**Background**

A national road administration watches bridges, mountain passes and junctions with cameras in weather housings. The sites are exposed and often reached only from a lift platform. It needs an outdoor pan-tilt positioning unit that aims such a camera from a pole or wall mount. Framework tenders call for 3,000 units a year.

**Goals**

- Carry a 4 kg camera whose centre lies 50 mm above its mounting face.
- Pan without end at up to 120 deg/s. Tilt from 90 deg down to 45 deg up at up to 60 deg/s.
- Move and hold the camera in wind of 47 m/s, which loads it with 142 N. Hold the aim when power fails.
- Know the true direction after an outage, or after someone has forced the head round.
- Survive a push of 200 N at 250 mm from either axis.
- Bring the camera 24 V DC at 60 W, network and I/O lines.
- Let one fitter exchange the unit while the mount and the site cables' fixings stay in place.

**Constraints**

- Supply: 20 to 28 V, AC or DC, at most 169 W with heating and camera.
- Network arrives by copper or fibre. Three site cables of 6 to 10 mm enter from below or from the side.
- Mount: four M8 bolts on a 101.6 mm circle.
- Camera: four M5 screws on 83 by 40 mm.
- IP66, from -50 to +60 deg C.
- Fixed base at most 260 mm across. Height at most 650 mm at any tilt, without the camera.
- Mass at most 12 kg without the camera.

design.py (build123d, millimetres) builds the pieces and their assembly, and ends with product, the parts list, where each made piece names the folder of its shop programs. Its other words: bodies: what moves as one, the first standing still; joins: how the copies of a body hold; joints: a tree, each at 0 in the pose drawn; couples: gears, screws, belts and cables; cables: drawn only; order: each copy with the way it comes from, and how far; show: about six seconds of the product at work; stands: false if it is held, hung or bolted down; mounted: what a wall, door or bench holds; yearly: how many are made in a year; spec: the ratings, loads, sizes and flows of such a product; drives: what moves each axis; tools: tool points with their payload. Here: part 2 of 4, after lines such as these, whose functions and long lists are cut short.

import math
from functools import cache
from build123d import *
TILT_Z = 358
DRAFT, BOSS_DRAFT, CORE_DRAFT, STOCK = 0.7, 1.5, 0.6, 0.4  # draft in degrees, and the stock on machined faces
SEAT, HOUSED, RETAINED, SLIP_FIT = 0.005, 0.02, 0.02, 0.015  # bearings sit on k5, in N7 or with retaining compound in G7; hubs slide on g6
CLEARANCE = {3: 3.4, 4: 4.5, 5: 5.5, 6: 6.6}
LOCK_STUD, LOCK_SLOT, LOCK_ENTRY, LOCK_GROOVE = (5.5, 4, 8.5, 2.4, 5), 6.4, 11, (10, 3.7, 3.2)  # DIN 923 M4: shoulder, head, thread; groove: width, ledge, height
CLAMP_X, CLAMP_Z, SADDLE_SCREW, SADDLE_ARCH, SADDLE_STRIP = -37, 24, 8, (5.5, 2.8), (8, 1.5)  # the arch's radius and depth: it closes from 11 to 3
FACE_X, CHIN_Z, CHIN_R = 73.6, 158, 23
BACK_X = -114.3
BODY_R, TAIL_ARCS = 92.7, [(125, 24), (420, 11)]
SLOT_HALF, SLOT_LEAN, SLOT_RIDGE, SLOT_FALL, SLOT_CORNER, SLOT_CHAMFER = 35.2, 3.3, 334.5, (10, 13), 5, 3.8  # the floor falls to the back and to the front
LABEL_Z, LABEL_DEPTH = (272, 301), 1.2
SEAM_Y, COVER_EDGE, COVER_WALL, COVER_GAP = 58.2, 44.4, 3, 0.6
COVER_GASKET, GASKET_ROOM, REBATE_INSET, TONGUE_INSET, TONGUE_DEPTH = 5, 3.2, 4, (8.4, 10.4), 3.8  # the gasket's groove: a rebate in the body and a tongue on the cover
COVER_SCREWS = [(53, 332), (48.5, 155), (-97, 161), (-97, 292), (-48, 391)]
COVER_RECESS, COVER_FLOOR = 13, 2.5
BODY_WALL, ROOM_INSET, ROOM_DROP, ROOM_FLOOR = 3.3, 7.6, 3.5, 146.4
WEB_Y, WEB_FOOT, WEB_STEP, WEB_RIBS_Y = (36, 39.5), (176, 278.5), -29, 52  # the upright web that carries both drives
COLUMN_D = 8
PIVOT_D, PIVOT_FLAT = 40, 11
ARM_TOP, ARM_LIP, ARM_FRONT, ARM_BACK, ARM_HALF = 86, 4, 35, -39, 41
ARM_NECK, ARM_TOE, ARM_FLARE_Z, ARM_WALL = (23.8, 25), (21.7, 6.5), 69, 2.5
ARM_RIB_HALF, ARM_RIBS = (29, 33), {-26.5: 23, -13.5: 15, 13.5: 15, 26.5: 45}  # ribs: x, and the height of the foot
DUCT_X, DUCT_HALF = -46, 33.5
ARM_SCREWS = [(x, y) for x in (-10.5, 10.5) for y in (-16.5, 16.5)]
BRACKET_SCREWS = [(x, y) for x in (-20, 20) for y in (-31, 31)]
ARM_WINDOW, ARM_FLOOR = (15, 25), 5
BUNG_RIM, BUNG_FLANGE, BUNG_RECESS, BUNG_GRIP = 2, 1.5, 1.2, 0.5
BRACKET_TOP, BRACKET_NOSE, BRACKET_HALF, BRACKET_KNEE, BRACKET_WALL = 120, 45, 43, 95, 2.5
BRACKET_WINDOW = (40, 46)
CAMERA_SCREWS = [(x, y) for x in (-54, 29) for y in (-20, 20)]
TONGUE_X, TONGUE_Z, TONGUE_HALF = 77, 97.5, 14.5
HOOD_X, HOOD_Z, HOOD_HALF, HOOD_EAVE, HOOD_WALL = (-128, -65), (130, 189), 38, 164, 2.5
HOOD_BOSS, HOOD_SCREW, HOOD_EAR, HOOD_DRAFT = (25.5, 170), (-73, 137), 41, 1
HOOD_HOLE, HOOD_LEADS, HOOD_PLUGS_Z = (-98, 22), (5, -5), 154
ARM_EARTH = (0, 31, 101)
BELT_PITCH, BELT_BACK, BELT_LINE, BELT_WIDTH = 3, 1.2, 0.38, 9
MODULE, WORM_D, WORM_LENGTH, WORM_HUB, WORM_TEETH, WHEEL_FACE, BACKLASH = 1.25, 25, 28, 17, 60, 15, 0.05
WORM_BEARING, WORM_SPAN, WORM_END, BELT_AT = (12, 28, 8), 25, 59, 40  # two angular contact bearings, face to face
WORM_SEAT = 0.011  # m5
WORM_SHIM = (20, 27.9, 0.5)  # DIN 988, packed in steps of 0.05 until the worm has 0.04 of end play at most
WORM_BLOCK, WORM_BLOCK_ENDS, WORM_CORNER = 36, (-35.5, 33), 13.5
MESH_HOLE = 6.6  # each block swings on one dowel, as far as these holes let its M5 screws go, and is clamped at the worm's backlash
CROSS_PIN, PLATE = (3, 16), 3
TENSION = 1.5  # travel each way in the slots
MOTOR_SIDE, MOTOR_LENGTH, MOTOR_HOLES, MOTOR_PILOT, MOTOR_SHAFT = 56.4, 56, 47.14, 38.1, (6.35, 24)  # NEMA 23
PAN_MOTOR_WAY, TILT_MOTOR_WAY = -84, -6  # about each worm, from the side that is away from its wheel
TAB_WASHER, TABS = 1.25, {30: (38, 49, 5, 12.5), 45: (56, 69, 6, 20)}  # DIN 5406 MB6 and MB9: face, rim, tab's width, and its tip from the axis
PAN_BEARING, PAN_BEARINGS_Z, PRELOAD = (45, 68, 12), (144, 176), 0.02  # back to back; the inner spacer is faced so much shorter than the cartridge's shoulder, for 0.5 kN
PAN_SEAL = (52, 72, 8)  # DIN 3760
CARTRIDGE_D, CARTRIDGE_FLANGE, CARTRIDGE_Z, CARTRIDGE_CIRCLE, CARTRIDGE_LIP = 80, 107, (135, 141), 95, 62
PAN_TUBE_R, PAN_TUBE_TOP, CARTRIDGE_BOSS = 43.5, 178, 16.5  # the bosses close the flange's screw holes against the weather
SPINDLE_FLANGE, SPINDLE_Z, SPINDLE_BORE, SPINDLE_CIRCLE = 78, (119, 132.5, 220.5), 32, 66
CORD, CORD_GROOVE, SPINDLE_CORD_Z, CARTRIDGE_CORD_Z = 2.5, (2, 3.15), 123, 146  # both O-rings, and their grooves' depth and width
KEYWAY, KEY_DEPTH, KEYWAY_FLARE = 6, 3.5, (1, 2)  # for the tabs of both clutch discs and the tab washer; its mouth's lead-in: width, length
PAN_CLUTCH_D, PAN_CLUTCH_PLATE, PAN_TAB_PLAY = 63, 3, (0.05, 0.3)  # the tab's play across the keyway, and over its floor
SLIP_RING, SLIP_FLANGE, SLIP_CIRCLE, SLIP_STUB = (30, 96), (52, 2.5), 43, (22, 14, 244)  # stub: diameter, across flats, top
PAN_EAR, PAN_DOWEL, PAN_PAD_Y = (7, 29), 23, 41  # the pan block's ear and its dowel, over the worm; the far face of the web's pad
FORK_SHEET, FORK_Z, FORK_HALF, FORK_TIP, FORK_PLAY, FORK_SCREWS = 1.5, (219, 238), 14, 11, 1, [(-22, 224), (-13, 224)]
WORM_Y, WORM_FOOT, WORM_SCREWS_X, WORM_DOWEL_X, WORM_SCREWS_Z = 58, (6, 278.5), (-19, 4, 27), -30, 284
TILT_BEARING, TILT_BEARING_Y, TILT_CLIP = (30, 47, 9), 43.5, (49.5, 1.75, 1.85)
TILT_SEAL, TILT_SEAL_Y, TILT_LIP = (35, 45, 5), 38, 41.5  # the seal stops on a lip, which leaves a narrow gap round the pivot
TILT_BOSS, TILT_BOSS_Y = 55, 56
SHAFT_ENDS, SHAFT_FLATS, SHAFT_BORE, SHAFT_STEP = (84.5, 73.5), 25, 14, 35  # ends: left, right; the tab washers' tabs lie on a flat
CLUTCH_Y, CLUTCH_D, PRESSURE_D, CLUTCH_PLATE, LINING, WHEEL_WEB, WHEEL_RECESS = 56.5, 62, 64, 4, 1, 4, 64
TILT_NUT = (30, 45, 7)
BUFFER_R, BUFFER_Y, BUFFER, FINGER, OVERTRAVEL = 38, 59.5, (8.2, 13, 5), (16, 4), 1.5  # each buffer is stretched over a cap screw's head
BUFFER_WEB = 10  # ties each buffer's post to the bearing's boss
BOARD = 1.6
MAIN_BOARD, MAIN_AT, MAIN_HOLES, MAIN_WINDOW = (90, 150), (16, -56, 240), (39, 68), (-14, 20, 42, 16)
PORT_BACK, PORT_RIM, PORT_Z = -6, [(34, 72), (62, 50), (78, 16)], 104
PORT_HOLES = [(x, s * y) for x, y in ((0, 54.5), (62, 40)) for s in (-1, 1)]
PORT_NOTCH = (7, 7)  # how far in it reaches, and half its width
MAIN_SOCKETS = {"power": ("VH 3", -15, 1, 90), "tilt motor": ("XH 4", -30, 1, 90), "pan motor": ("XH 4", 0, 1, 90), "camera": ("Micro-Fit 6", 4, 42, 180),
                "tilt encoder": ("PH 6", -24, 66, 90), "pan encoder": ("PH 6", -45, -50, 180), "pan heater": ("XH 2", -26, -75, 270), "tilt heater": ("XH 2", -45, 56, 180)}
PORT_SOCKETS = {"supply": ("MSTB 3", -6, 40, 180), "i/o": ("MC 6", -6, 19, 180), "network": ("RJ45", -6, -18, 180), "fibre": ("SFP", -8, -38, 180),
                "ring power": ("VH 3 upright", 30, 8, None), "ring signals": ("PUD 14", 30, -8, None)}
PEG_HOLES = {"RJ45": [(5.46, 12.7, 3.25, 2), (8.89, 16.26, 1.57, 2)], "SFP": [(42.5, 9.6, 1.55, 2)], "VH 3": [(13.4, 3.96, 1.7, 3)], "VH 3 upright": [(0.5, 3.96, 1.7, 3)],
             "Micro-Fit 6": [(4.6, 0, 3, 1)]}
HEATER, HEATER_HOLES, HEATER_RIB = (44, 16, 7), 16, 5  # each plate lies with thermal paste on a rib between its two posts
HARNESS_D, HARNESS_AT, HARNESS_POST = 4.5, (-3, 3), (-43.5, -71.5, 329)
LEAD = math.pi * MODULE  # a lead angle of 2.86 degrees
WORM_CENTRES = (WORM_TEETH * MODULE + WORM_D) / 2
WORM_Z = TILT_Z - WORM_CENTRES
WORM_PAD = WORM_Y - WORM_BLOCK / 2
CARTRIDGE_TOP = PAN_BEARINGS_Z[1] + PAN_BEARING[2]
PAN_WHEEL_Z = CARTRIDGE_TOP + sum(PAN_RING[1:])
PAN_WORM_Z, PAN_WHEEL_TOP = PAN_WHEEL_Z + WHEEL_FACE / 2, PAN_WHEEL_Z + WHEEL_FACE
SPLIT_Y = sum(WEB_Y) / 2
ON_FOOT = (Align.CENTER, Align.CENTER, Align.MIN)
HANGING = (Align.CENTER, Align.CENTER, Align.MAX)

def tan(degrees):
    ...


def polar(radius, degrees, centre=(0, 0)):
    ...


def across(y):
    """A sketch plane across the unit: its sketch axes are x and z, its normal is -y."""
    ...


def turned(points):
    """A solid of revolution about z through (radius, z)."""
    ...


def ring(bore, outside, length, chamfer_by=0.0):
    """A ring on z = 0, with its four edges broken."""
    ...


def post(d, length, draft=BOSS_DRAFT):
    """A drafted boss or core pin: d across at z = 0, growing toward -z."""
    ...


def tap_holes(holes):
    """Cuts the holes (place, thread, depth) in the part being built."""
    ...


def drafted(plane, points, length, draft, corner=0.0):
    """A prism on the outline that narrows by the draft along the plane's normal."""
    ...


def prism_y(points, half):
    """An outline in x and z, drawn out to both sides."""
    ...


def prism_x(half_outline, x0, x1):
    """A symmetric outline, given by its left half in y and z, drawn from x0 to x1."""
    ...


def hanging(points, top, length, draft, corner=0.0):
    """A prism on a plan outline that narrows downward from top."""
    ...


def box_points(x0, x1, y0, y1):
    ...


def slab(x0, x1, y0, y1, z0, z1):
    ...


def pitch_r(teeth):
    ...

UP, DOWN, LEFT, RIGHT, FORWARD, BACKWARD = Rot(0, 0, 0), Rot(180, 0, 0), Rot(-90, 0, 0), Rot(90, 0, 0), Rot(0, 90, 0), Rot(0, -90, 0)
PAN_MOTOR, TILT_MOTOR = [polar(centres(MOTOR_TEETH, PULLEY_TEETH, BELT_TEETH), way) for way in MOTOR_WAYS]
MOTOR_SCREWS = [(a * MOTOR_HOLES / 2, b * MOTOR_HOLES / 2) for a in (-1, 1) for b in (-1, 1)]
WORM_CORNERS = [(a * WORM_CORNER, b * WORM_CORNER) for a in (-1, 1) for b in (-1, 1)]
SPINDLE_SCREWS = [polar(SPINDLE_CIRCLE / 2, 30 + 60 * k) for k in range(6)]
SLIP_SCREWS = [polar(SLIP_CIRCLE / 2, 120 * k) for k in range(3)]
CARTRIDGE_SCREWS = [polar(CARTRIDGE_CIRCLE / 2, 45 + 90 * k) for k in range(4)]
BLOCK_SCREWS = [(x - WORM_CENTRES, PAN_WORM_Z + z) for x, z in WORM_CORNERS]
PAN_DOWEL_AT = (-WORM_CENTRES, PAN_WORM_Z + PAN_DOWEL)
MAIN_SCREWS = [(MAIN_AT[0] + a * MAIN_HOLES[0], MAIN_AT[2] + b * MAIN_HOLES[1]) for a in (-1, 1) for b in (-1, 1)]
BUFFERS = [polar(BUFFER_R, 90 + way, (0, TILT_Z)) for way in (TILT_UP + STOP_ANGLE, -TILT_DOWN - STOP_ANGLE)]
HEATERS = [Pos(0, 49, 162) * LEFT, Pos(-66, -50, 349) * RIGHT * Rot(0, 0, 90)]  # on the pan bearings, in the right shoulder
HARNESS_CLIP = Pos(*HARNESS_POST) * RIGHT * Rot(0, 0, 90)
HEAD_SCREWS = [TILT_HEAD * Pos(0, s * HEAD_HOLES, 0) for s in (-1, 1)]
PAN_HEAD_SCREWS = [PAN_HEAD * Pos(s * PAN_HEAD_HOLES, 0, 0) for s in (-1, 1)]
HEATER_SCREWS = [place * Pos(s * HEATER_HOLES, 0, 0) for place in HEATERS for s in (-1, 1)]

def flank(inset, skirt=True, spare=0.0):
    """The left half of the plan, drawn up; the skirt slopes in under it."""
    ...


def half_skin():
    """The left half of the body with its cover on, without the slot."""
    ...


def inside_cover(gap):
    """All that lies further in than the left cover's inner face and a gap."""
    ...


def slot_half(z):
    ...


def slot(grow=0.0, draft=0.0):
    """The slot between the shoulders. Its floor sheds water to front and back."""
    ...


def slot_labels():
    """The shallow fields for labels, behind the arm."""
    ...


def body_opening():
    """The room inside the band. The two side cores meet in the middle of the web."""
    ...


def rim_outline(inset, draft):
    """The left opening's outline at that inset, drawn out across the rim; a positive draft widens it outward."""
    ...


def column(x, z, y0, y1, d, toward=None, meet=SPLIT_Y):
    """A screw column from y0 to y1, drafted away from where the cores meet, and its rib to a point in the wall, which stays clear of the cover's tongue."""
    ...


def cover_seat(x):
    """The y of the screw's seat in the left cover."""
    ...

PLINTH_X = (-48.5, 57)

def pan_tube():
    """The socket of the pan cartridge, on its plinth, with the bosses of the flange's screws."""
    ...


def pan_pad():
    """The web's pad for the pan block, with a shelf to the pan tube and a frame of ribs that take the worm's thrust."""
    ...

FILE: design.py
def body_room():
    """The hollow of the centre body, round its web, bosses and columns."""
    with BuildPart() as part:
        add(body_opening())
        add([slot(BODY_WALL + 0.4, CORE_DRAFT), pan_tube(), pan_pad()], mode=Mode.SUBTRACT)
        web = [(-112, WEB_FOOT[0]), (WEB_STEP, WEB_FOOT[0]), (WEB_STEP, WEB_FOOT[1]), (70, WEB_FOOT[1]), (70, SLOT_RIDGE - 3), (-112, SLOT_RIDGE - 3)]
        add([drafted(across(SPLIT_Y), web, WEB_Y[1] - SPLIT_Y, 2), mirror(drafted(across(SPLIT_Y), web, WEB_Y[1] - SPLIT_Y, 2), across(SPLIT_Y), mode=Mode.PRIVATE)], mode=Mode.SUBTRACT)
        solid = [Pos(0, s * TILT_BOSS_Y, TILT_Z) * way * post(TILT_BOSS, TILT_BOSS_Y - 35.5) for s, way in ((1, LEFT), (-1, RIGHT))]
        solid += [drafted(across(WEB_Y[1] - 1).rotated((0, 0, 180)), box_points(-WORM_BLOCK_ENDS[1] - 1, -WORM_BLOCK_ENDS[0], WORM_FOOT[1] + 0.5, WORM_Z + 5), WORM_PAD + STOCK - WEB_Y[1] + 1, 3, 3)]
        solid += [Pos(x, WEB_Y[0] - 11, WORM_SCREWS_Z) * RIGHT * post(9.5, 12) for x in WORM_SCREWS_X] + [Pos(WORM_DOWEL_X, WEB_Y[0] - 3, WORM_SCREWS_Z) * RIGHT * post(8, 4)]
        solid += [Pos(x, -BUFFER_Y, z) * RIGHT * post(BUFFER[1], BUFFER_Y - slot_half(z) - 1) for x, z in BUFFERS]
        tie = box_points(TILT_BOSS / 2 - 2, BUFFER_R, -BUFFER_WEB / 2, BUFFER_WEB / 2)
        solid += [drafted(Plane((0, -35.5, TILT_Z), (x, 0, z - TILT_Z), (0, -1, 0)), tie, TILT_BOSS_Y - 35.5, BOSS_DRAFT) for x, z in BUFFERS]
        solid += [place * post(7, abs(place.position.Y) - 35.5) for place in HEAD_SCREWS + HEATER_SCREWS[2:] + [HARNESS_CLIP]]
        solid += [place * post(7, 12) for place in HEATER_SCREWS[:2]] + [place * Pos(0, 0, STOCK) * post(7, 12) for place in PAN_HEAD_SCREWS]
        seat = box_points(-HEATER_HOLES, HEATER_HOLES, -HEATER_RIB / 2, HEATER_RIB / 2)
        solid += [place * hanging(seat, 0, abs(place.position.Y) - WEB_Y[0], -BOSS_DRAFT) for place in HEATERS]
        add(solid, mode=Mode.SUBTRACT)
        walls = [(68, 332), (48.5, 143), (-110, 161), (-110, 292), (-57, 405)]
        for (x, z), wall in zip(COVER_SCREWS, walls):
            end = cover_seat(x) - COVER_FLOOR
            spans = [(-end, end)] if z < SLOT_RIDGE - 20 else [(-end, -slot_half(z) - 1), (slot_half(z) + 1, end)]
            add([column(x, z, y0, y1, COLUMN_D, wall if z < SLOT_RIDGE - 20 else None, 0 if PLINTH_X[0] < x and z < PAN_TUBE_TOP else SPLIT_Y) for y0, y1 in spans], mode=Mode.SUBTRACT)
        (rear, low), (_, high), (front, _), _ = MAIN_SCREWS
        posts = [(rear, low, -34, None), (rear, high, SPLIT_Y, (rear, 329)), (front, high, SPLIT_Y, (69, high))]
        add([column(x, z, MAIN_AT[1], y, 6.5, wall) for x, z, y, wall in posts] + [column(front, low, MAIN_AT[1], SPLIT_Y + 2, 6.5, (69, low))], mode=Mode.SUBTRACT)
    return part.part


def pan_core():
    """The cored holes for the pan cartridge and its screws, and the pocket that lightens the chin."""
    r, rim, face, top = CARTRIDGE_D / 2 - STOCK + 0.1, CARTRIDGE_FLANGE / 2, CARTRIDGE_Z[1] - STOCK + 0.1, PAN_TUBE_TOP + 2
    with BuildPart() as part:
        add(Pos(0, 0, CHIN_Z + 12) * post(2 * (BODY_R - 7.4), 32, 1))
        add(drafted(Plane.XY.offset(138), box_points(FACE_X - 4, 110, -47, 47), 32, 1), mode=Mode.INTERSECT)
        add(prism_y([(60, 130), (90, 130), (90, CHIN_Z - 4.5), (79, CHIN_Z + 0.5), (73, CHIN_Z + 7.5), (60, CHIN_Z + 7.5)], 60), mode=Mode.INTERSECT)
        add(turned([(0, 138), (rim, 138), (rim, face), (r, face), (r - (top - face) * tan(CORE_DRAFT), top), (0, top)]))
        add([Pos(x, y, CARTRIDGE_Z[1] + 12) * post(3.2, 15, 1) for x, y in CARTRIDGE_SCREWS])
    return part.part


COVER_HOLES = [(Pos(x, s * (cover_seat(x) - COVER_FLOOR), z) * way, 4, 9) for s, way in ((1, LEFT), (-1, RIGHT)) for x, z in COVER_SCREWS]
WORM_BLOCK_HOLES = [(Pos(x, WORM_PAD, WORM_SCREWS_Z) * LEFT, 5, 10.5) for x in WORM_SCREWS_X]
CARTRIDGE_HOLES = [(Pos(x, y, CARTRIDGE_Z[1]) * DOWN, 5, 11) for x, y in CARTRIDGE_SCREWS]
BUFFER_HOLES = [(Pos(x, -BUFFER_Y, z) * RIGHT, 5, 13.5) for x, z in BUFFERS]
SMALL_HOLES = [(place, 3, 7.5) for place in HEAD_SCREWS + PAN_HEAD_SCREWS + HEATER_SCREWS + [Pos(x, MAIN_AT[1], z) * RIGHT for x, z in MAIN_SCREWS] + [HARNESS_CLIP]]
DOWEL, DOWEL_DEPTH, DOWEL_FIT = (4, 10), 5, 0.02  # tight in the body, free in the worm's block


@cache
def body_skin():
    with BuildPart() as half:
        add(half_skin())
        add(inside_cover(COVER_GAP), mode=Mode.INTERSECT)
        # the flat for the rating label
        label = [(BACK_X - 2, LABEL_Z[0] - 2), (BACK_X + LABEL_DEPTH, LABEL_Z[0]), (BACK_X + LABEL_DEPTH, LABEL_Z[1]), (BACK_X - 2, LABEL_Z[1] + 2)]
        add(drafted(across(50), [(x + 50 * tan(CORE_DRAFT) * (x > BACK_X), z) for x, z in label], 51, CORE_DRAFT), mode=Mode.SUBTRACT)
    with BuildPart() as part:
        add([half.part, half.part.mirror(Plane.XZ)])
        add(slot(), mode=Mode.SUBTRACT)
        rim = part.edges().filter_by(lambda e: abs(e.center().Y - slot_half(e.center().Z)) < 0.1 and e.center().X < -10)
        chamfer(rim.sort_by(Axis.Z)[-1], SLOT_CHAMFER)  # it runs on round the whole mouth
    return part.part


@cache
def body_casting():
    with BuildPart() as part:
        add(body_skin())
        add(body_room(), mode=Mode.SUBTRACT)
        add(pan_core(), mode=Mode.SUBTRACT)
        rebate = rim_outline(REBATE_INSET, CORE_DRAFT) - rim_outline(ROOM_INSET + 1, CORE_DRAFT) - inside_cover(GASKET_ROOM)
        add([rebate, rebate.mirror(Plane.XZ), *slot_labels()], mode=Mode.SUBTRACT)
        steps = [(TILT_LIP, 32), (TILT_SEAL[1], TILT_SEAL_Y + STOCK), (TILT_BEARING[1], TILT_BEARING_Y + STOCK)]
        add([Pos(0, s * y, TILT_Z) * way * post(d - 2 * STOCK - 0.4, 25, DRAFT) for s, way in ((1, RIGHT), (-1, LEFT)) for d, y in steps], mode=Mode.SUBTRACT)
        add([Pos(x, -slot_half(z) - 3.5, z) * LEFT * post(3, 24, 1) for x, z in BUFFERS], mode=Mode.SUBTRACT)
    return part.part


def make_centre_body():
    bore, face = CARTRIDGE_D / 2, CARTRIDGE_Z[1]
    tilt_bore, seal_bore, clip_y = (TILT_BEARING[1] - HOUSED) / 2, TILT_SEAL[1] / 2, TILT_BEARING_Y + TILT_BEARING[2]
    with BuildPart() as part:
        add(body_casting())
        # the pan cartridge's face and bore H7, with a lead-in for its O-ring
        rim = CARTRIDGE_FLANGE / 2 + 0.5
        add(turned([(0, face - 3), (rim, face - 3), (rim, face), (bore + 1, face), (bore, face + 1), (bore, PAN_TUBE_TOP + 3), (0, PAN_TUBE_TOP + 3)]), mode=Mode.SUBTRACT)
        # both tilt bores: lip, seal's seat, bearing's seat N7 and circlip groove
        side = [(TILT_LIP / 2, TILT_SEAL_Y), (seal_bore, TILT_SEAL_Y), (seal_bore, TILT_BEARING_Y - 0.4), (seal_bore + 0.4, TILT_BEARING_Y), (tilt_bore, TILT_BEARING_Y),
                (tilt_bore, clip_y), (TILT_CLIP[0] / 2, clip_y), (TILT_CLIP[0] / 2, clip_y + TILT_CLIP[2]), (tilt_bore, clip_y + TILT_CLIP[2]),
                (tilt_bore, TILT_BOSS_Y - 0.6), (tilt_bore + 1, TILT_BOSS_Y + 0.4), (0, TILT_BOSS_Y + 0.4)]
        add(Pos(0, 0, TILT_Z) * LEFT * turned([(r, -y) for r, y in side[::-1]] + side), mode=Mode.SUBTRACT)
        # the pads of both worms' blocks, each with its dowel hole, and the seat of the pan encoder's head
        add(slab(WORM_BLOCK_ENDS[0] - 1, WORM_BLOCK_ENDS[1] + 3, WORM_PAD, WORM_PAD + 1, WORM_FOOT[1] - 1, WORM_Z + 6), mode=Mode.SUBTRACT)
        pad_y = -WORM_BLOCK_ENDS[0]
        add(slab(-WORM_CENTRES - WORM_BLOCK / 2 - 3, WEB_STEP, pad_y - 1, pad_y, PAN_WORM_Z - WORM_BLOCK / 2 - 1.5, PAN_WORM_Z + PAN_EAR[1] + 3), mode=Mode.SUBTRACT)
        with Locations([Pos(x, WORM_PAD, z) * LEFT for x, z in ((WORM_DOWEL_X, WORM_SCREWS_Z), PAN_DOWEL_AT)]):
            Cylinder((DOWEL[0] - DOWEL_FIT) / 2, 20, mode=Mode.SUBTRACT)
        with Locations([Pos(x, SPLIT_Y, z) * LEFT for x, z in BLOCK_SCREWS]):
            Cylinder(MESH_HOLE / 2, 8, mode=Mode.SUBTRACT)
        with Locations(PAN_HEAD_SCREWS):
            Cylinder(4, 1, align=ON_FOOT, mode=Mode.SUBTRACT)
        tap_holes(COVER_HOLES + CARTRIDGE_HOLES + WORM_BLOCK_HOLES + BUFFER_HOLES + SMALL_HOLES)
    return part.part


@cache
def make_left_cover():
    with BuildPart() as part:
        add(half_skin())
        add(inside_cover(0), mode=Mode.SUBTRACT)
        split(bisect_by=across(COVER_EDGE), keep=Keep.BOTTOM)
        tongue = rim_outline(TONGUE_INSET[0], CORE_DRAFT) - rim_outline(TONGUE_INSET[1], -CORE_DRAFT)
        add((tongue & flank(COVER_WALL / 2)) - inside_cover(TONGUE_DEPTH))
        for x, z in COVER_SCREWS:
            seat = Pos(x, cover_seat(x), z) * RIGHT
            add((seat * Pos(0, 0, COVER_FLOOR) * post(COVER_RECESS + 3.6, 24)) & flank(1))
            add([seat * post(COVER_RECESS, 24, 2), seat * Pos(0, 0, COVER_FLOOR + 0.5) * post(CLEARANCE[4], 4)], mode=Mode.SUBTRACT)
    return part.part


def make_right_cover():
    with BuildPart() as part:
        add(mirror(make_left_cover(), Plane.XZ, mode=Mode.PRIVATE))
    return part.part


# ======== Arm, bracket and hood ========
def arm_room():
    floor, top = PIVOT_FLAT + ARM_FLOOR, ARM_TOP + 1
    slope = (ARM_FRONT - ARM_TOE[0]) / (ARM_TOP - ARM_TOE[1])
    front = lambda z: ARM_TOE[0] + slope * (z - ARM_TOE[1]) - ARM_WALL
    with BuildPart() as part:
        add(prism_y([(front(floor), floor), (front(top), top), (ARM_BACK + ARM_WALL, top), (ARM_BACK + ARM_WALL + 0.7, 48.5), (-22.7, floor)], 30))
        add(prism_x([(ARM_NECK[0] - ARM_WALL + 0.1, floor - 1), (ARM_NECK[1] - ARM_WALL + 0.3, top + 1)], -50, 50), mode=Mode.INTERSECT)
        fillet([e for e in part.edges() if abs(e.center().Y) > 20 and floor + 1 < e.center().Z < top - 1], 2)
    return part.part


def make_tilt_arm():
    under = ARM_TOP - ARM_LIP
    side = [ARM_TOE, (ARM_FRONT, ARM_TOP), (ARM_BACK, ARM_TOP), (ARM_BACK + 0.7, 48), (-ARM_TOE[0], ARM_TOE[1])]
    with BuildPart() as part:
        add(prism_x([(ARM_NECK[0], ARM_TOE[1]), (ARM_NECK[1] + 0.3, ARM_TOP)], -50, 50))
        add(hanging(box_points(ARM_BACK - 1, ARM_FRONT + 1, -ARM_HALF, ARM_HALF), ARM_TOP, ARM_LIP, 2, 4))
        # the flared front plate and the side ribs
        add(prism_x([(ARM_NECK[1] - 1, ARM_FLARE_Z - 1), (ARM_HALF - 0.5, under), (ARM_HALF - 0.5, under + 1)], 0, 50) & hanging(box_points(29.5, 50, -50, 50), ARM_TOP, 25, 1))
        for x, foot in ARM_RIBS.items():
            rib = prism_x([(ARM_NECK[0] - 1, foot), (ARM_RIB_HALF[0], foot + 4), (ARM_RIB_HALF[1] + 0.5, under + 1)], -50, 50)
            add(rib & hanging(box_points(x - 1.5, x + 1.5, -40, 40), under + 1, 70, CORE_DRAFT))
        add(prism_y(side, 50), mode=Mode.INTERSECT)
        # the duct for an accessory's own leads, down the back
        add(hanging(box_points(DUCT_X, ARM_BACK + 3.2, -DUCT_HALF, DUCT_HALF), ARM_TOP, ARM_TOP - 48, DRAFT, 2))
        add(drafted(Plane.XY.offset(47), box_points(DUCT_X + 2.3, ARM_BACK + 0.5, 2.4 - DUCT_HALF, DUCT_HALF - 2.4), 40, DRAFT, 1), mode=Mode.SUBTRACT)
        add(arm_room(), mode=Mode.SUBTRACT)
        # the saddle on the shaft's flat, the cable window, the recess for the bung's flange, screw holes and two drains
        add(prism_y([(-19.4, 5), (19.4, 5), (19.1, PIVOT_FLAT), (-19.1, PIVOT_FLAT)], 35), mode=Mode.SUBTRACT)
        floor = PIVOT_FLAT + ARM_FLOOR + 0.5
        add(hanging(box_points(-ARM_WINDOW[0] / 2 - 0.1, ARM_WINDOW[0] / 2 + 0.1, -ARM_WINDOW[1] / 2 - 0.1, ARM_WINDOW[1] / 2 + 0.1), floor, 6, 1, 4.1), mode=Mode.SUBTRACT)
        wide, long = [size / 2 + BUNG_RIM + 0.4 for size in ARM_WINDOW]
        add(drafted(Plane.XY.offset(PIVOT_FLAT), box_points(-wide, wide, -long, long), BUNG_RECESS, 3, 4.4 + BUNG_RIM), mode=Mode.SUBTRACT)
        add([Pos(x, y, PIVOT_FLAT - 0.5) * DOWN * post(d, 6) for x, y, d in [(*at, CLEARANCE[5]) for at in ARM_SCREWS] + [(-17.6, 0, 2.6), (17.6, 0, 2.6)]], mode=Mode.SUBTRACT)
        add([Pos(x, y, under - 0.5) * DOWN * post(CLEARANCE[5], 5) for x, y in BRACKET_SCREWS], mode=Mode.SUBTRACT)
    return part.part


def tray(inset=0.0):
    """The bracket's outside, or with an inset the room in it."""
    back, step, rim = HOOD_X[0] + inset, HOOD_X[1], HOOD_Z[0]
    floor, over = ARM_TOP + inset * 1.3, 12 * bool(inset)
    rear_rim = rim + (step - back) * tan(HOOD_DRAFT)
    lean = (BRACKET_NOSE - ARM_FRONT) / (BRACKET_TOP - ARM_TOP)
    front = lambda z: (ARM_FRONT + lean * (z - ARM_TOP) - inset * 1.05, z)
    top = [front(rim + over), (back - 0.4, rim + over)] if inset else [front(BRACKET_TOP), (step + 1, BRACKET_TOP), (step, rim), (back, rear_rim)]
    side = [front(floor), *top, (back + 0.1, rim - 2 + inset * 0.6), (ARM_BACK - 0.4 + inset, BRACKET_KNEE + inset * 0.7), (ARM_BACK + inset, floor)]
    flare = (BRACKET_HALF - ARM_HALF) / (BRACKET_TOP - ARM_TOP)
    wide, slim = BRACKET_HALF + flare * 25 - inset, HOOD_HALF + flare * 15 - inset
    plan = [(60, wide), (ARM_BACK, wide), (step, slim), (-140, slim - 75 * tan(HOOD_DRAFT))]
    with BuildPart() as part:
        add(prism_y(side, 50))
        add(hanging(plan + [(x, -y) for x, y in plan[::-1]], BRACKET_TOP + 25, 62, math.degrees(math.atan(flare))), mode=Mode.INTERSECT)
        fillet([e for e in part.edges() if e.center().X > 30 and abs(e.center().Y) > 30 and e.length > 20 and abs((e % 0).Z) > 0.9], 4 - inset)
    return part.part


def saddle():
    """The dip in the bracket's front wall, for the round belly of the camera's housing."""
    with BuildPart() as part:
        with Locations(Pos(BRACKET_NOSE - 2, 0, BRACKET_TOP + 92) * FORWARD):
            Cylinder(98, 16)
    return part.part


BRACKET_HOLES = [(Pos(x, y, ARM_TOP) * DOWN, 5, 9.5) for x, y in BRACKET_SCREWS]
CAMERA_HOLES = [(Pos(x, y, BRACKET_TOP - 2), 5, 9) for x, y in CAMERA_SCREWS]
ARM_EARTH_HOLE = [(Pos(*ARM_EARTH), 4, 8.5)]


def bracket_room():
    with BuildPart() as part:
        add(tray(BRACKET_WALL))
        bosses = [Pos(x, y, ARM_TOP + 15) * post(9.5, 14) for x, y in BRACKET_SCREWS] + [Pos(*ARM_EARTH) * post(8.5, 14)]
        add(bosses + [place * post(9.5, 31) for place, _, _ in CAMERA_HOLES], mode=Mode.SUBTRACT)
    return part.part


@cache
def bracket_casting():
    x, z = HOOD_SCREW
    with BuildPart() as part:
        add(tray())
        # two ears for the hood
        for s in (-1, 1):
            foot = box_points(x - 6, x + 6, *sorted((s * (HOOD_HALF - 2), s * HOOD_EAR)))
            add(hanging(foot, HOOD_Z[0], 7, 2))
            add(drafted(Plane.XY.offset(HOOD_Z[0]), box_points(x - 6, x + 6, *sorted((s * HOOD_HALF, s * HOOD_EAR))), z + 5.5 - HOOD_Z[0], DRAFT))
        # the rear wall rises into the hood's bowed floor
        with BuildSketch(Plane.YZ.offset(HOOD_X[0] + 0.1)):
            with BuildLine():
                bow = ThreePointArc((-32, HOOD_Z[0] + 0.5), (0, HOOD_Z[0] + 6.3), (32, HOOD_Z[0] + 0.5))
                Line(bow @ 1, bow @ 0)
            make_face()
        extrude(amount=BRACKET_WALL - 0.5, dir=(1, 0, 0))
        # the tongue, ribbed along its edges
        root = Plane.YZ.offset(ARM_FRONT + 1)
        channel = [(TONGUE_HALF, TONGUE_Z - 3), (TONGUE_HALF, TONGUE_Z + 3), (TONGUE_HALF - 3.4, TONGUE_Z + 3), (TONGUE_HALF - 3.4, TONGUE_Z + 1.5)]
        add(drafted(root, channel + [(-y, h) for y, h in channel[::-1]], TONGUE_X - ARM_FRONT - 1, DRAFT))
        add([bracket_room(), saddle()], mode=Mode.SUBTRACT)
        add([Pos(x, y, ARM_TOP + 17) * post(5, 18, 2) for x, y in CAMERA_SCREWS if x > 0], mode=Mode.SUBTRACT)  # the tall bosses are cored from below
        add(hanging(box_points(-BRACKET_WINDOW[0] / 2 - 5, BRACKET_WINDOW[0] / 2, -BRACKET_WINDOW[1] / 2, BRACKET_WINDOW[1] / 2), ARM_TOP + 4, 5, 2, 4), mode=Mode.SUBTRACT)
    return part.part


def make_camera_bracket():
    with BuildPart() as part:
        add(bracket_casting())
        tap_holes(BRACKET_HOLES + CAMERA_HOLES + ARM_EARTH_HOLE)
        with Locations(Pos(HOOD_SCREW[0], 0, HOOD_SCREW[1]) * LEFT):
            Cylinder(CLEARANCE[4] / 2, 100, mode=Mode.SUBTRACT)
    return part.part


def hood_section(inset):
    """The hood across, in y and z: an arch on upright sides, over a bowed floor."""
    half, (floor, top) = HOOD_HALF - inset, HOOD_Z
    with BuildSketch() as section:
        with BuildLine():
            Polyline((-half, HOOD_EAVE - inset / 3), (-half, floor + inset), (-31, floor + inset))
            ThreePointArc((-31, floor + inset), (0, floor + 5.5 + inset), (31, floor + inset))
            Polyline((31, floor + inset), (half, floor + inset), (half, HOOD_EAVE - inset / 3))
            ThreePointArc((half, HOOD_EAVE - inset / 3), (0, top - inset), (-half, HOOD_EAVE - inset / 3))
        make_face()
        fillet(section.vertices().group_by(Axis.Y)[-1], 20 - inset)
    return section.sketch.face()


def hood_shape(inset, front, back):
    with BuildPart() as part:
        loft([Plane.YZ.offset(x) * hood_section(inset + (HOOD_X[1] - x) * tan(HOOD_DRAFT)) for x in (front, back)], ruled=True)
    return part.part


def flutes(width, front, taper):
    """The two channels in the hood's shoulders, down which the camera's rear screws go in."""
    with BuildPart() as part:
        with BuildSketch(Plane.YZ.offset(HOOD_X[0] - 1 if taper > 0 else front)):
            for s in (-1, 1):
                y, z = polar(8, 40, HOOD_BOSS)
                with Locations((s * y, z)):
                    SlotCenterToCenter(16, width, rotation=s * 40)
        extrude(amount=front - HOOD_X[0] + 1, taper=taper)
    return part.part


def hood_room():
    with BuildPart() as part:
        add(hood_shape(HOOD_WALL, HOOD_X[1] + 1, HOOD_X[0] + HOOD_WALL))
        add(flutes(14.6, HOOD_X[1] + 2, DRAFT), mode=Mode.SUBTRACT)
        for s in (-1, 1):  # pads for the two side screws
            pad = box_points(*sorted((s * (HOOD_HALF - 8.5), s * (HOOD_HALF + 2))), HOOD_Z[0] - 2, HOOD_SCREW[1] + 4.7)
            add(drafted(Plane.YZ.offset(HOOD_X[0]), pad, HOOD_X[1] - 3 - HOOD_X[0], DRAFT), mode=Mode.SUBTRACT)
    return part.part


@cache
def hood_casting():
    with BuildPart() as part:
        add(hood_shape(0, HOOD_X[1], HOOD_X[0]))
        chamfer(part.faces().sort_by(Axis.X)[0].edges(), 1.2)
        add([hood_room(), flutes(10, HOOD_X[1] - 5, DRAFT)], mode=Mode.SUBTRACT)
        add([Pos(HOOD_X[1] + 0.5, s * HOOD_BOSS[0], HOOD_BOSS[1]) * FORWARD * post(CLEARANCE[4], 6) for s in (-1, 1)], mode=Mode.SUBTRACT)
    return part.part


def make_hood():
    with BuildPart() as part:
        add(hood_casting())
        with Locations(Pos(HOOD_SCREW[0], 0, HOOD_SCREW[1]) * LEFT):  # M4 through both pads
            with Locations((0, 0, -HOOD_HALF), (0, 0, HOOD_HALF)):
                Cylinder(2, 20, mode=Mode.SUBTRACT)
        with Locations((HOOD_HOLE[0], 0, HOOD_Z[0])):  # the harness comes up through the floor
            Cylinder(HOOD_HOLE[1] / 2, 14, align=ON_FOOT, mode=Mode.SUBTRACT)
    return part.part


def make_harness_bung():
    """One of two halves, which close round the finished camera leads in the tilt shaft's window; the arm squeezes its flange by a fifth on the shaft's flat."""
    with BuildPart() as part:
        with BuildSketch():
            RectangleRounded(ARM_WINDOW[0] + 0.4, ARM_WINDOW[1] + 0.4, 4.2)
        extrude(amount=3, both=True)
        chamfer(part.edges().filter_by(Axis.Z, reverse=True), 0.8)
        with BuildSketch():
            RectangleRounded(*[size + 2 * BUNG_RIM for size in ARM_WINDOW], 4 + BUNG_RIM)
        extrude(amount=BUNG_FLANGE / 2, both=True)
        with Locations([(x, 0) for x in HARNESS_AT]):
            Cylinder((HARNESS_D - BUNG_GRIP) / 2, 8, mode=Mode.SUBTRACT)
        split(bisect_by=Plane.XZ)
    return part.part


# ======== Pan axis ========
def cord_groove(r, z):
    """An O-ring's groove in an outline that rises at radius r."""
    depth, width = CORD_GROOVE
    return [(r, z), (round(r) - depth, z), (round(r) - depth, z + width), (r, z + width)]


def spindle_outline():
    """Radius over height, from the flange's rim up to the top."""
    (foot, flange, top), shoulder = SPINDLE_Z, PAN_BEARINGS_Z[0]
    pilot, land, seat, slim = (SPINDLE_FLANGE - 0.03) / 2, PAN_SEAL[0] / 2, (PAN_BEARING[0] + SEAT) / 2, (PAN_BEARING[0] - SLIP_FIT) / 2
    return [(pilot - 0.5, foot), (pilot, foot + 0.5), *cord_groove(pilot, SPINDLE_CORD_Z), (pilot, flange), (land, flange), (land, shoulder - 1.5), (land - 0.6, shoulder),
            (seat, shoulder), (seat, CARTRIDGE_TOP), (slim, CARTRIDGE_TOP + 0.5), (slim, top - 1), (slim - 1, top)]


SPINDLE_HOLES = [(Pos(x, y, SPINDLE_Z[0]) * DOWN, 5, 8.8) for x, y in SPINDLE_SCREWS]
SLIP_HOLES = [(Pos(x, y, SPINDLE_Z[0]) * DOWN, 3, 6.5) for x, y in SLIP_SCREWS]
KEY_FOOT, SPINDLE_THREAD = PAN_WHEEL_Z - KEYWAY / 2 - 0.5, (SPINDLE_Z[2], PAN_WHEEL_TOP - 0.5)  # M45 x 1.5


def make_pan_spindle():
    bore, (foot, _, top), half, (flare, lead_in) = SPINDLE_BORE / 2, SPINDLE_Z, KEYWAY / 2, KEYWAY_FLARE
    with BuildPart() as part:
        add(turned([(bore, foot), *spindle_outline(), (bore, top)]))
        tap_holes(SPINDLE_HOLES + SLIP_HOLES)
        with BuildSketch(across(KEY_DEPTH - PAN_BEARING[0] / 2)):  # the keyway runs out at the top, where the tabs go in
            with Locations((0, top)):
                SlotOverall(2 * (top - KEY_FOOT), KEYWAY, rotation=90)
                Polygon((-half, -lead_in), (half, -lead_in), (half + flare, 0), (-half - flare, 0), align=None)
        extrude(amount=5, mode=Mode.SUBTRACT)
    return part.part


def spindle_hole(stock=0.0):
    """The broached hole that slides on the spindle, with its tab on -y for the keyway."""
    r, (side, floor) = PAN_BEARING[0] / 2, PAN_TAB_PLAY
    with BuildSketch() as hole:
        Circle(r + 0.03 - stock)
        with Locations((0, KEY_DEPTH - floor + stock - r)):
            Rectangle(KEYWAY - side + 2 * stock, 2 * KEY_DEPTH, align=(Align.CENTER, Align.MAX), mode=Mode.SUBTRACT)
    return hole.sketch


def make_pan_clutch_disc():
    """One lies under the pan wheel's web, and one, which the springs press down, over it."""
    with BuildPart() as part:
        with BuildSketch():
            Circle(PAN_CLUTCH_D / 2)
            add(spindle_hole(), mode=Mode.SUBTRACT)
        extrude(amount=PAN_CLUTCH_PLATE)
    return part.part


def cartridge_outlines():
    """The outside from the flange up, and the bore from the top down."""
    (foot, face), top, (low, high), width = CARTRIDGE_Z, CARTRIDGE_TOP, PAN_BEARINGS_Z, PAN_BEARING[2]
    rim, pilot, seat, seal, lip = CARTRIDGE_FLANGE / 2, (CARTRIDGE_D - 0.03) / 2, (PAN_BEARING[1] - HOUSED) / 2, PAN_SEAL[1] / 2, CARTRIDGE_LIP / 2
    stop = foot + PAN_SEAL[2]
    outside = [(rim, foot), (rim, face), (pilot, face), *cord_groove(pilot, CARTRIDGE_CORD_Z), (pilot, top - 1), (pilot - 1, top)]
    inside = [(seat + 0.5, top), (seat, top - 0.5), (seat, high), (lip, high), (lip, low + width), (seat, low + width), (seat, stop + 0.5), (seat + 0.5, stop), (seal, stop), (seal, foot + 0.8), (seal + 0.5, foot)]
    return outside, inside


def make_pan_cartridge():
    """Holds both pan bearings and the seal. It is built up round the spindle on the bench, and goes into the body from below with the wheel on."""
    outside, inside = cartridge_outlines()
    with BuildPart() as part:
        add(turned(outside + inside))
        with Locations([(x, y, CARTRIDGE_Z[1]) for x, y in CARTRIDGE_SCREWS]):
            Hole(CLEARANCE[5] / 2, CARTRIDGE_Z[1] - CARTRIDGE_Z[0])
    return part.part


PAN_SPACER = PAN_BEARINGS_Z[1] - PAN_BEARINGS_Z[0] - PAN_BEARING[2] - PRELOAD
SPACERS = {"inner": (PAN_BEARING[0] + 0.1, 50, PAN_SPACER), "clutch": (TILT_BEARING[0], SHAFT_STEP, CLUTCH_Y - TILT_BEARING_Y - TILT_BEARING[2])}


def make_inner_spacer():
    return ring(*SPACERS["inner"], 0.3)


def make_clutch_spacer():
    return ring(*SPACERS["clutch"], 0.3)


FORK_Y = -WORM_BLOCK_ENDS[1] - PLATE


def fork_tines(root):
    """The level leg of the rotor's fork, in x and y, from the root on."""
    with BuildSketch() as tines:
        Polygon(*box_points(-FORK_HALF, FORK_HALF, root, FORK_TIP), align=None)
        with Locations((0, FORK_TIP)):
            Rectangle(SLIP_STUB[1] + 2 * FORK_PLAY, 2 * FORK_TIP + SLIP_STUB[0] + 2 * FORK_PLAY, mode=Mode.SUBTRACT)
        fillet([v for v in tines.vertices() if v.Y > root + 1], 1.5)
    return tines.sketch

def fork_foot():
    """Its upright leg, in x and z, up to the bend."""
    back, (foot, level) = FORK_SCREWS[0][0] - 5, FORK_Z
    with BuildSketch() as leg:
        Polygon((back, foot), (FORK_HALF, foot), (FORK_HALF, level - FORK_SHEET), (-FORK_HALF, level - FORK_SHEET), (-FORK_HALF, foot + 10), (back, foot + 10), align=None)
        fillet([v for v in leg.vertices() if v.Y < foot + 11], 2)
        with Locations(FORK_SCREWS):
            Circle(CLEARANCE[3] / 2, mode=Mode.SUBTRACT)
    return leg.sketch


def make_rotor_fork():
    """Leads the slip ring's rotor round with play on both sides, so that it never presses on the rotor's bearings."""
    t, level = FORK_SHEET, FORK_Z[1]
    with BuildPart() as part:
        with BuildSketch(across(FORK_Y)):
            add(fork_foot())
        extrude(amount=t)
        with BuildSketch(Plane.XY.offset(level)):
            add(fork_tines(FORK_Y + t))
        extrude(amount=t)
        with BuildSketch(Plane.YZ):
            with Locations((FORK_Y + t, level - t)):
                Circle(2 * t)
                Circle(t, mode=Mode.SUBTRACT)
                Rectangle(3 * t, 3 * t, align=(Align.MAX, Align.MIN), mode=Mode.INTERSECT)
        extrude(amount=FORK_HALF, both=True)
    return part.part


# ======== Both drives, in a drive's own axes ========
PULLEY_BORE, FLAT, WORM_FLAT = 8, 0.5, (WORM_END - 8, WORM_END)
HUB, HUB_SCREW = 7, 3.5  # a pulley's hub length, and where its set screw lies
WORM_PIN_AT = (WORM_LENGTH / 2 + WORM_SPAN) / 2


def tip_r(teeth):
    return pitch_r(teeth) - BELT_LINE


def shaft(outline):
    return turned([(0, outline[0][1]), *outline, (0, outline[-1][1])])


def countershaft_outline():
    seat, end, collar = (WORM_BEARING[0] + WORM_SEAT) / 2, (PULLEY_BORE - 0.02) / 2, WORM_HUB / 2 - 0.5
    back, half, step = -WORM_SPAN - WORM_BEARING[2], WORM_LENGTH / 2, BELT_AT - 1.5
    return [(seat - 0.5, back), (seat, back + 0.5), (seat, -WORM_SPAN), (collar, -WORM_SPAN), (collar, -half), (seat, -half), (seat, step - 0.5), (seat - 0.5, step),
            (end, step), (end, WORM_END - 0.5), (end - 0.5, WORM_END)]


def make_countershaft():
    """Carries the worm between its two bearings; the worm's thrust goes into the collar or straight into the front bearing."""
    with BuildPart() as part:
        add(shaft(countershaft_outline()))
        with Locations(Pos(0, 0, WORM_PIN_AT) * LEFT):
            Cylinder(CROSS_PIN[0] / 2, 14, mode=Mode.SUBTRACT)
        add(slab(-10, 10, PULLEY_BORE / 2 - FLAT, 10, *WORM_FLAT), mode=Mode.SUBTRACT)
    return part.part


WORM_LIP, WORM_WINDOW = 24, (-7, 24.5)
WORM_PLATE_HOLES = [(Pos(x, y, WORM_BLOCK_ENDS[1]), 4, 8.5) for x, y in WORM_CORNERS]
PAN_BLOCK_HOLES = [(Pos(x, y, WORM_BLOCK_ENDS[0]) * DOWN, 5, 11) for x, y in WORM_CORNERS]
WORM_FOOT_X, WORM_BORE_DEPTH, PAN_DOWEL_DEPTH = WORM_Z - WORM_SCREWS_Z, 2 * (WORM_SPAN + WORM_BEARING[2]) + WORM_SHIM[2], 7


def worm_block_section():
    """The tilt block's extruded section: a square tube with a foot."""
    half, foot = WORM_BLOCK / 2, WORM_Z - WORM_FOOT[1]
    return [(-half, -half), (foot, -half), (foot, WORM_FOOT[0] - half), (half, WORM_FOOT[0] - half), (half, half), (-half, half)], WORM_LIP


def pan_block_section():
    """The pan block's: the same tube, with an ear for its dowel."""
    half, (wide, tip) = WORM_BLOCK / 2, PAN_EAR
    return [(-half, -half), (-wide + 2, -half), (-wide + 2, -tip), (wide - 2, -tip), (wide - 2, -half), (half, -half), (half, half), (-half, half)], WORM_LIP


def bearing_block(section):
    """A worm's block: bored for both bearings, opened for the wheel, and tapped for the motor's plate."""
    (outline, void), (back, front) = section, WORM_BLOCK_ENDS
    with BuildPart() as part:
        with BuildSketch(Plane.XY.offset(back)) as tube:
            Polygon(*outline, align=None)
            fillet(tube.vertices(), 0.8)
            Circle(void / 2, mode=Mode.SUBTRACT)
        extrude(amount=front - back)
        with Locations((0, 0, front)):
            Cylinder((WORM_BEARING[1] + RETAINED) / 2, WORM_BORE_DEPTH, align=HANGING, mode=Mode.SUBTRACT)
            Cone(WORM_BEARING[1] / 2 - 0.1, WORM_BEARING[1] / 2 + 0.4, 0.5, align=HANGING, mode=Mode.SUBTRACT)
        add(slab(-30, WORM_WINDOW[0], -30, 30, -WORM_WINDOW[1], WORM_WINDOW[1]), mode=Mode.SUBTRACT)
        tap_holes(WORM_PLATE_HOLES)
    return part.part


def make_worm_block():
    with BuildPart() as part:
        add(bearing_block(worm_block_section()))
        for xs, d in ((WORM_SCREWS_X, MESH_HOLE), ([WORM_DOWEL_X], DOWEL[0] + DOWEL_FIT)):
            with Locations([Pos(WORM_FOOT_X, -WORM_BLOCK / 2, x) * LEFT for x in xs]):
                Cylinder(d / 2, WORM_FOOT[0], align=ON_FOOT, mode=Mode.SUBTRACT)
    return part.part


def make_pan_block():
    r = (DOWEL[0] + DOWEL_FIT) / 2
    with BuildPart() as part:
        add(bearing_block(pan_block_section()))
        tap_holes(PAN_BLOCK_HOLES)
        add(Pos(0, -PAN_DOWEL, WORM_BLOCK_ENDS[0]) * turned([(0, 0), (r, 0), (r, PAN_DOWEL_DEPTH), (r - 0.06, PAN_DOWEL_DEPTH + 1), (0, PAN_DOWEL_DEPTH + 2.2)]), mode=Mode.SUBTRACT)
    return part.part


def motor_plate(outline, motor, way):
    """Carries a NEMA 23 motor in slots along its belt, and closes the worm's front bearing in."""
    with BuildPart() as part:
        with BuildSketch() as plate:
            Polygon(*outline, align=None)
            fillet(plate.vertices(), 2)
            with Locations(motor):
                SlotCenterToCenter(2 * TENSION, MOTOR_PILOT + 0.2, rotation=way, mode=Mode.SUBTRACT)
                with Locations(MOTOR_SCREWS):
                    SlotCenterToCenter(2 * TENSION, CLEARANCE[4], rotation=way, mode=Mode.SUBTRACT)
            Circle(WORM_LIP / 2, mode=Mode.SUBTRACT)
            with Locations(WORM_CORNERS):
                Circle(CLEARANCE[4] / 2, mode=Mode.SUBTRACT)
        extrude(amount=PLATE)
    return part.part


def make_tilt_plate():
    (mx, my), half, wide = TILT_MOTOR, WORM_BLOCK / 2, MOTOR_SIDE / 2 + 1
    outline = [(-half, 0.2 - half), (mx - wide - 0.5, 0.2 - half), (mx - wide - 0.5, my - wide), (mx + wide + 1.5, my - wide), (mx + wide + 1.5, my + wide), (mx - wide - 2, my + wide), (half, half), (-half, half)]
    return motor_plate(outline, TILT_MOTOR, TILT_MOTOR_WAY)


FORK_HOLES = [(-WORM_CENTRES - x, PAN_WORM_Z - z) for x, z in FORK_SCREWS]


def pan_deck_blank():
    (mx, my), half, wide, (tab_x, tab_y) = PAN_MOTOR, WORM_BLOCK / 2, MOTOR_SIDE / 2 + 1, FORK_HOLES[1]
    tab = [(mx - wide, tab_y - 6), (tab_x - 5, tab_y - 6), (tab_x - 5, tab_y + 6), (-half, tab_y + 6)]
    return motor_plate([(half, half), (half, -half), (mx + wide, my + wide + 2), (mx + wide, my - wide - 1.5), (mx - wide, my - wide - 1.5), *tab, (-half, half)], PAN_MOTOR, PAN_MOTOR_WAY)


def make_pan_deck():
    with BuildPart() as part:
        add(pan_deck_blank())
        with Locations(FORK_HOLES):  # M3, for the rotor's fork
            Hole(1.5)
    return part.part


# ======== Tilt axis ========
def tilt_shaft_outline():
    """Radius along the shaft, from the clutch end to the cable end."""
    seat, slim, body, land = (TILT_BEARING[0] + SEAT) / 2, (TILT_BEARING[0] - SLIP_FIT) / 2, PIVOT_D / 2, TILT_SEAL[0] / 2
    inner, outer, boss = TILT_BEARING_Y, TILT_BEARING_Y + TILT_BEARING[2], TILT_SEAL_Y - 0.5
    side = lambda end: [(body, boss - 0.5), (body - 0.5, boss), (land, boss), (land, inner - 1.2), (land - 0.6, inner), (seat, inner), (seat, outer), (slim, outer + 0.5), (slim, end - 1), (slim - 1, end)]
    return [(r, -z) for r, z in side(SHAFT_ENDS[0])[::-1]] + side(SHAFT_ENDS[1])


ARM_HOLES = [(Pos(x, PIVOT_FLAT, y) * LEFT, 5, 9) for x, y in ARM_SCREWS]
SHAFT_THREAD = 11  # M30 x 1.5
SHAFT_THREADS = [(-SHAFT_ENDS[0], SHAFT_THREAD - SHAFT_ENDS[0]), (SHAFT_ENDS[1], SHAFT_ENDS[1] - SHAFT_THREAD)]
FLAT_END, FLAT_RUN_OUT = CLUTCH_Y - 0.5, 5
SADDLE_HALF, BORE_END, BORE_MOUTH, WINDOW_FLOOR = ARM_NECK[0] + 0.4, -13, 2.5, -2


def make_tilt_shaft():
    """Along z, which points to the right shoulder; the arm's flat looks along +y."""
    end, r = SHAFT_ENDS[1], SHAFT_BORE / 2
    with BuildPart() as part:
        add(shaft(tilt_shaft_outline()))
        add(turned([(0, BORE_END - r / tan(59)), (r, BORE_END), (r, end - BORE_MOUTH), (r + BORE_MOUTH, end), (0, end)]), mode=Mode.SUBTRACT)
        add(slab(-25, 25, PIVOT_FLAT, 25, -SADDLE_HALF, SADDLE_HALF), mode=Mode.SUBTRACT)
        with BuildSketch(across(PIVOT_FLAT)):
            RectangleRounded(*ARM_WINDOW, 4)
        extrude(amount=PIVOT_FLAT - WINDOW_FLOOR, mode=Mode.SUBTRACT)
        tap_holes(ARM_HOLES)
        with BuildSketch(Plane.XZ):  # flats that drive the clutch discs and the stop finger
            with GridLocations(SHAFT_FLATS + 2 * FLAT_RUN_OUT, 2 * FLAT_END + 40, 2, 2):
                SlotCenterToCenter(40, 2 * FLAT_RUN_OUT, rotation=90)
        extrude(amount=20, both=True, mode=Mode.SUBTRACT)
    return part.part


def shaft_hole(stock=0.0):
    """The broached hole that fits the tilt shaft's flats."""
    with BuildSketch() as hole:
        Circle(TILT_BEARING[0] / 2 + 0.03 - stock)
        Rectangle(SHAFT_FLATS + 0.05 - 2 * stock, 40, mode=Mode.INTERSECT)
    return hole.sketch


def keyed_disc(d):
    with BuildPart() as part:
        with BuildSketch():
            Circle(d / 2)
            add(shaft_hole(), mode=Mode.SUBTRACT)
        extrude(amount=CLUTCH_PLATE)
    return part.part


def make_clutch_disc():
    return keyed_disc(CLUTCH_D)


def make_pressure_plate():
    return keyed_disc(PRESSURE_D)


def make_stop_finger():
    with BuildPart() as part:
        with BuildSketch() as plate:
            Circle(TILT_NUT[1] / 2)
            Rectangle(FINGER[0], BUFFER_R + 3, align=(Align.CENTER, Align.MIN))
            fillet([v for v in plate.vertices() if v.Y > 5], 3)
            add(shaft_hole(), mode=Mode.SUBTRACT)
        extrude(amount=FINGER[1])
    return part.part


# ======== Circuit boards ========
def peg_holes(sockets):
    with BuildSketch() as holes:
        for kind, x, y, way in sockets.values():
            for behind, apart, d, count in PEG_HOLES.get(kind, []):
                with Locations([Pos(x, y) * Rot(0, 0, 270 if way is None else way) * Pos(-behind, (k - (count - 1) / 2) * apart) for k in range(count)]):
                    Circle(d / 2)
    return holes.sketch


def make_main_board():
    with BuildPart() as part:
        with BuildSketch():
            RectangleRounded(*MAIN_BOARD, 3)
            with GridLocations(2 * MAIN_HOLES[0], 2 * MAIN_HOLES[1], 2, 2):
                Circle(1.6, mode=Mode.SUBTRACT)
            with Locations(MAIN_WINDOW[:2]):
                RectangleRounded(*MAIN_WINDOW[2:], 3, mode=Mode.SUBTRACT)
            add(peg_holes(MAIN_SOCKETS), mode=Mode.SUBTRACT)
        extrude(amount=BOARD)
    return part.part


def port_outline():
    side = [PORT_NOTCH, (PORT_BACK, PORT_NOTCH[1]), (PORT_BACK, PORT_RIM[0][1]), *PORT_RIM]
    return side + [(x, -y) for x, y in side[::-1]]


def make_port_board():
    with BuildPart() as part:
        with BuildSketch() as board:
            Polygon(*port_outline(), align=None)
            fillet(board.vertices().filter_by(lambda v: abs(v.X - PORT_NOTCH[0]) < 0.1), 3)
            with Locations(PORT_HOLES):
                Circle(1.6, mode=Mode.SUBTRACT)
            add(peg_holes(PORT_SOCKETS), mode=Mode.SUBTRACT)
        extrude(amount=BOARD)
    return part.part


# ======== Bought parts ========
def six_lobes(d):
    """A hexalobular socket, d across its lobes."""
    with BuildSketch() as recess:
        with BuildLine():
            for k in range(12):
                ThreePointArc(polar(0.43 * d, 30 * k - 15), polar((0.36 if k % 2 else 0.5) * d, 30 * k), polar(0.43 * d, 30 * k + 15))
        make_face()
    return recess.sketch


HEADS = {"cap": {3: (5.5, 3, 2.5), 4: (7, 4, 3), 5: (8.5, 5, 4)}, "button": {4: (7.6, 2.2, 2.5), 5: (9.5, 2.75, 3)},  # ISO 4762, ISO 7380: diameter, height, key
         "lobe cap": {6: (10, 6, 5.6)}, "lobe pan": {4: (8, 3.1, 3.9), 5: (9.5, 3.7, 4.5)}}  # ISO 14579, ISO 14583


@cache
def screw(kind, d, length):
    head, high, key = HEADS[kind][d]
    crown_r, side = (head * 0.45, high * 0.9) if kind.endswith("cap") else (head * 0.3, high * (0.5 if "pan" in kind else 0.2))
    with BuildPart() as part:
        add(turned([(0, -length), (d * 0.38, -length), (d / 2, d * 0.12 - length), (d / 2, 0), (head / 2, 0), (head / 2, side), ((head / 2 + crown_r) / 2 + 0.02 * head, (side + high) / 2 + 0.1 * (high - side)), (crown_r, high), (0, high)]))
        with BuildSketch(Plane.XY.offset(high)):
            add(six_lobes(key)) if "lobe" in kind else RegularPolygon(key / 2, 6, major_radius=False)
        extrude(amount=-high * 0.55, mode=Mode.SUBTRACT)
    return part.part


def set_screw(d, length):
    with BuildPart() as part:
        add(turned([(0, -length), (d * 0.38, -length), (d / 2, d * 0.12 - length), (d / 2, 0), (0, 0)]))
        with BuildSketch():
            RegularPolygon(d / 4, 6, major_radius=False)
        extrude(amount=-length * 0.39, mode=Mode.SUBTRACT)
    return part.part


def bearing_rings(bore, outside, width):
    """The inner ring, and the outer ring with its balls and seals."""
    middle = bore + 0.32 * (outside - bore)
    outer = [(middle / 2 + 0.03, 0.3), (outside * 0.39 + bore * 0.11, 0.3), (outside * 0.39 + bore * 0.11, 0), (outside / 2 - 0.3, 0), (outside / 2, 0.3)]
    return ring(bore, middle, width), turned(outer + [(r, width - z) for r, z in outer[::-1]])


def lip_seal(bore, outside, width):
    """DIN 3760 AS: its back and dust lip are at z = 0, and its sprung lip opens toward +z. Both lips are drawn pressed on the shaft."""
    a, b = bore / 2, outside / 2
    thick = min(1.5, (b - a) / 3.5)
    lips = [(a + 0.3, width * 0.9), (a - 0.1, width * 0.7), (a + 0.4, width * 0.45), (a - 0.1, width * 0.25), (a + 0.3, 0)]
    return turned([*lips, (b + 0.05, 0), (b + 0.05, width), (b - thick, width), (b - thick, thick), (a + 0.3 + thick, thick), (a + 0.3 + thick, width * 0.9)])


def circlip(groove, thick, wide):
    """DIN 472, as it lies in its groove."""
    with BuildPart() as part:
        with BuildSketch():
            Circle(groove / 2)
            Circle(groove / 2 - wide, mode=Mode.SUBTRACT)
            Rectangle(groove, groove / 6, align=(Align.MIN, Align.CENTER), mode=Mode.SUBTRACT)
            with Locations([polar(groove / 2 - wide * 0.62, way) for way in (-17, 17)]):
                Circle(1.1, mode=Mode.SUBTRACT)
        extrude(amount=thick)
    return part.part


NUT_SLOT = 2.2


def lock_nut(thread, outside, thick):
    """DIN 981."""
    with BuildPart() as part:
        add(ring(thread, outside, thick, 0.6))
        with PolarLocations(outside / 2, 4):
            Box(2 * NUT_SLOT, TABS[thread][2], thick, align=ON_FOOT, mode=Mode.SUBTRACT)
    return part.part


def tab_washer(thread, nut, _):
    """DIN 5406: its inner tab lies on +y in the shaft's groove or on its flat, and the tooth on +x is bent up into a slot of the nut."""
    face, rim, tab, tip = TABS[thread]
    bend = nut / 2 - NUT_SLOT + 0.2
    with BuildPart() as part:
        with BuildSketch():
            Circle(face / 2)
            with PolarLocations((face + rim) / 4 - 0.5, 12, 360 / 13, 360 * 12 / 13):
                Rectangle((rim - face) / 2 + 1, tab - 0.5)
            Circle(thread / 2 + 0.05, mode=Mode.SUBTRACT)
            Polygon(*box_points(0.05 - tab / 2, tab / 2 - 0.05, tip + 0.03, face / 2 - 1), align=None)
        extrude(amount=TAB_WASHER)
        add(prism_y([(face / 2 - 1, 0), (bend + TAB_WASHER, 0), (bend + TAB_WASHER, 4.5), (bend, 4.5), (bend, TAB_WASHER), (face / 2 - 1, TAB_WASHER)], tab / 2 - 0.25))
    return part.part


def shoulder_screw():
    """DIN 923: its shoulder stands on z = 0."""
    d, long, head, high, thread = LOCK_STUD
    with BuildPart() as part:
        add(shaft([(1.5, -thread), (2, 0.5 - thread), (2, 0), (d / 2, 0), (d / 2, long), (head / 2 - 0.3, long), (head / 2, long + 0.3), (head / 2, long + high - 0.3), (head / 2 - 0.3, long + high)]))
        add(slab(-0.5, 0.5, -head, head, long + high / 2, long + high), mode=Mode.SUBTRACT)
    return part.part


def saddle_clamp():
    """A strain relief for two screws, its feet on z = 0."""
    (r, deep), (wide, t) = SADDLE_ARCH, SADDLE_STRIP
    with BuildPart() as part:
        with BuildSketch(Plane.YZ):
            with Locations((0, deep - r)):
                Circle(r + t)
            Rectangle(2 * SADDLE_SCREW + 5.6, t, align=(Align.CENTER, Align.MIN))
            with Locations((0, deep - r)):
                Circle(r, mode=Mode.SUBTRACT)
            Rectangle(30, 20, align=(Align.CENTER, Align.MAX), mode=Mode.SUBTRACT)
        extrude(amount=wide / 2, both=True)
        with Locations((0, -SADDLE_SCREW, t), (0, SADDLE_SCREW, t)):
            Hole(CLEARANCE[3] / 2, t)
            Cylinder(2.9, deep, align=ON_FOOT, mode=Mode.SUBTRACT)
    return part.part


def sponge_gasket():
    """An endless sponge cord as it lies in the left rebate, drawn unsqueezed."""
    proud = (COVER_GASKET - GASKET_ROOM) / 2
    with BuildPart() as part:
        add(rim_outline(REBATE_INSET + 0.3, 0) - rim_outline(TONGUE_INSET[0] - 0.4, 0))
        add(inside_cover(-proud), mode=Mode.INTERSECT)
        add(inside_cover(GASKET_ROOM + proud), mode=Mode.SUBTRACT)
    return part.part


def worm():
    """One start, right-handed, 20 degree flanks; at z = 0 the groove lies on -x."""
    half, root, tip = WORM_LENGTH / 2, WORM_D / 2 - 1.2 * MODULE, WORM_D / 2 + MODULE
    with BuildPart() as groove:
        with BuildLine() as turn:
            Helix(LEAD, LEAD, WORM_D / 2)
        with BuildSketch(Plane.XZ):
            Polygon(*[(r, s * (LEAD / 4 + (r - WORM_D / 2) * tan(20))) for r, s in ((root, -1), (tip + 0.3, -1), (tip + 0.3, 1), (root, 1))], align=None)
        sweep(path=turn.wire(), is_frenet=True)
    with BuildPart() as part:
        bore, hub = (WORM_BEARING[0] + RETAINED) / 2, WORM_HUB / 2
        add(turned([(bore, -half), (tip, -half), (tip, half), (hub, half), (hub, WORM_SPAN), (bore, WORM_SPAN)]).rotate(Axis.Z, 90))
        for k in range(-4, 4):
            add(Pos(0, 0, k * LEAD) * groove.part.rotate(Axis.Z, 180), mode=Mode.SUBTRACT)
        with Locations(Pos(0, 0, WORM_PIN_AT) * LEFT):
            Cylinder(CROSS_PIN[0] / 2, WORM_HUB, mode=Mode.SUBTRACT)
    return part.part
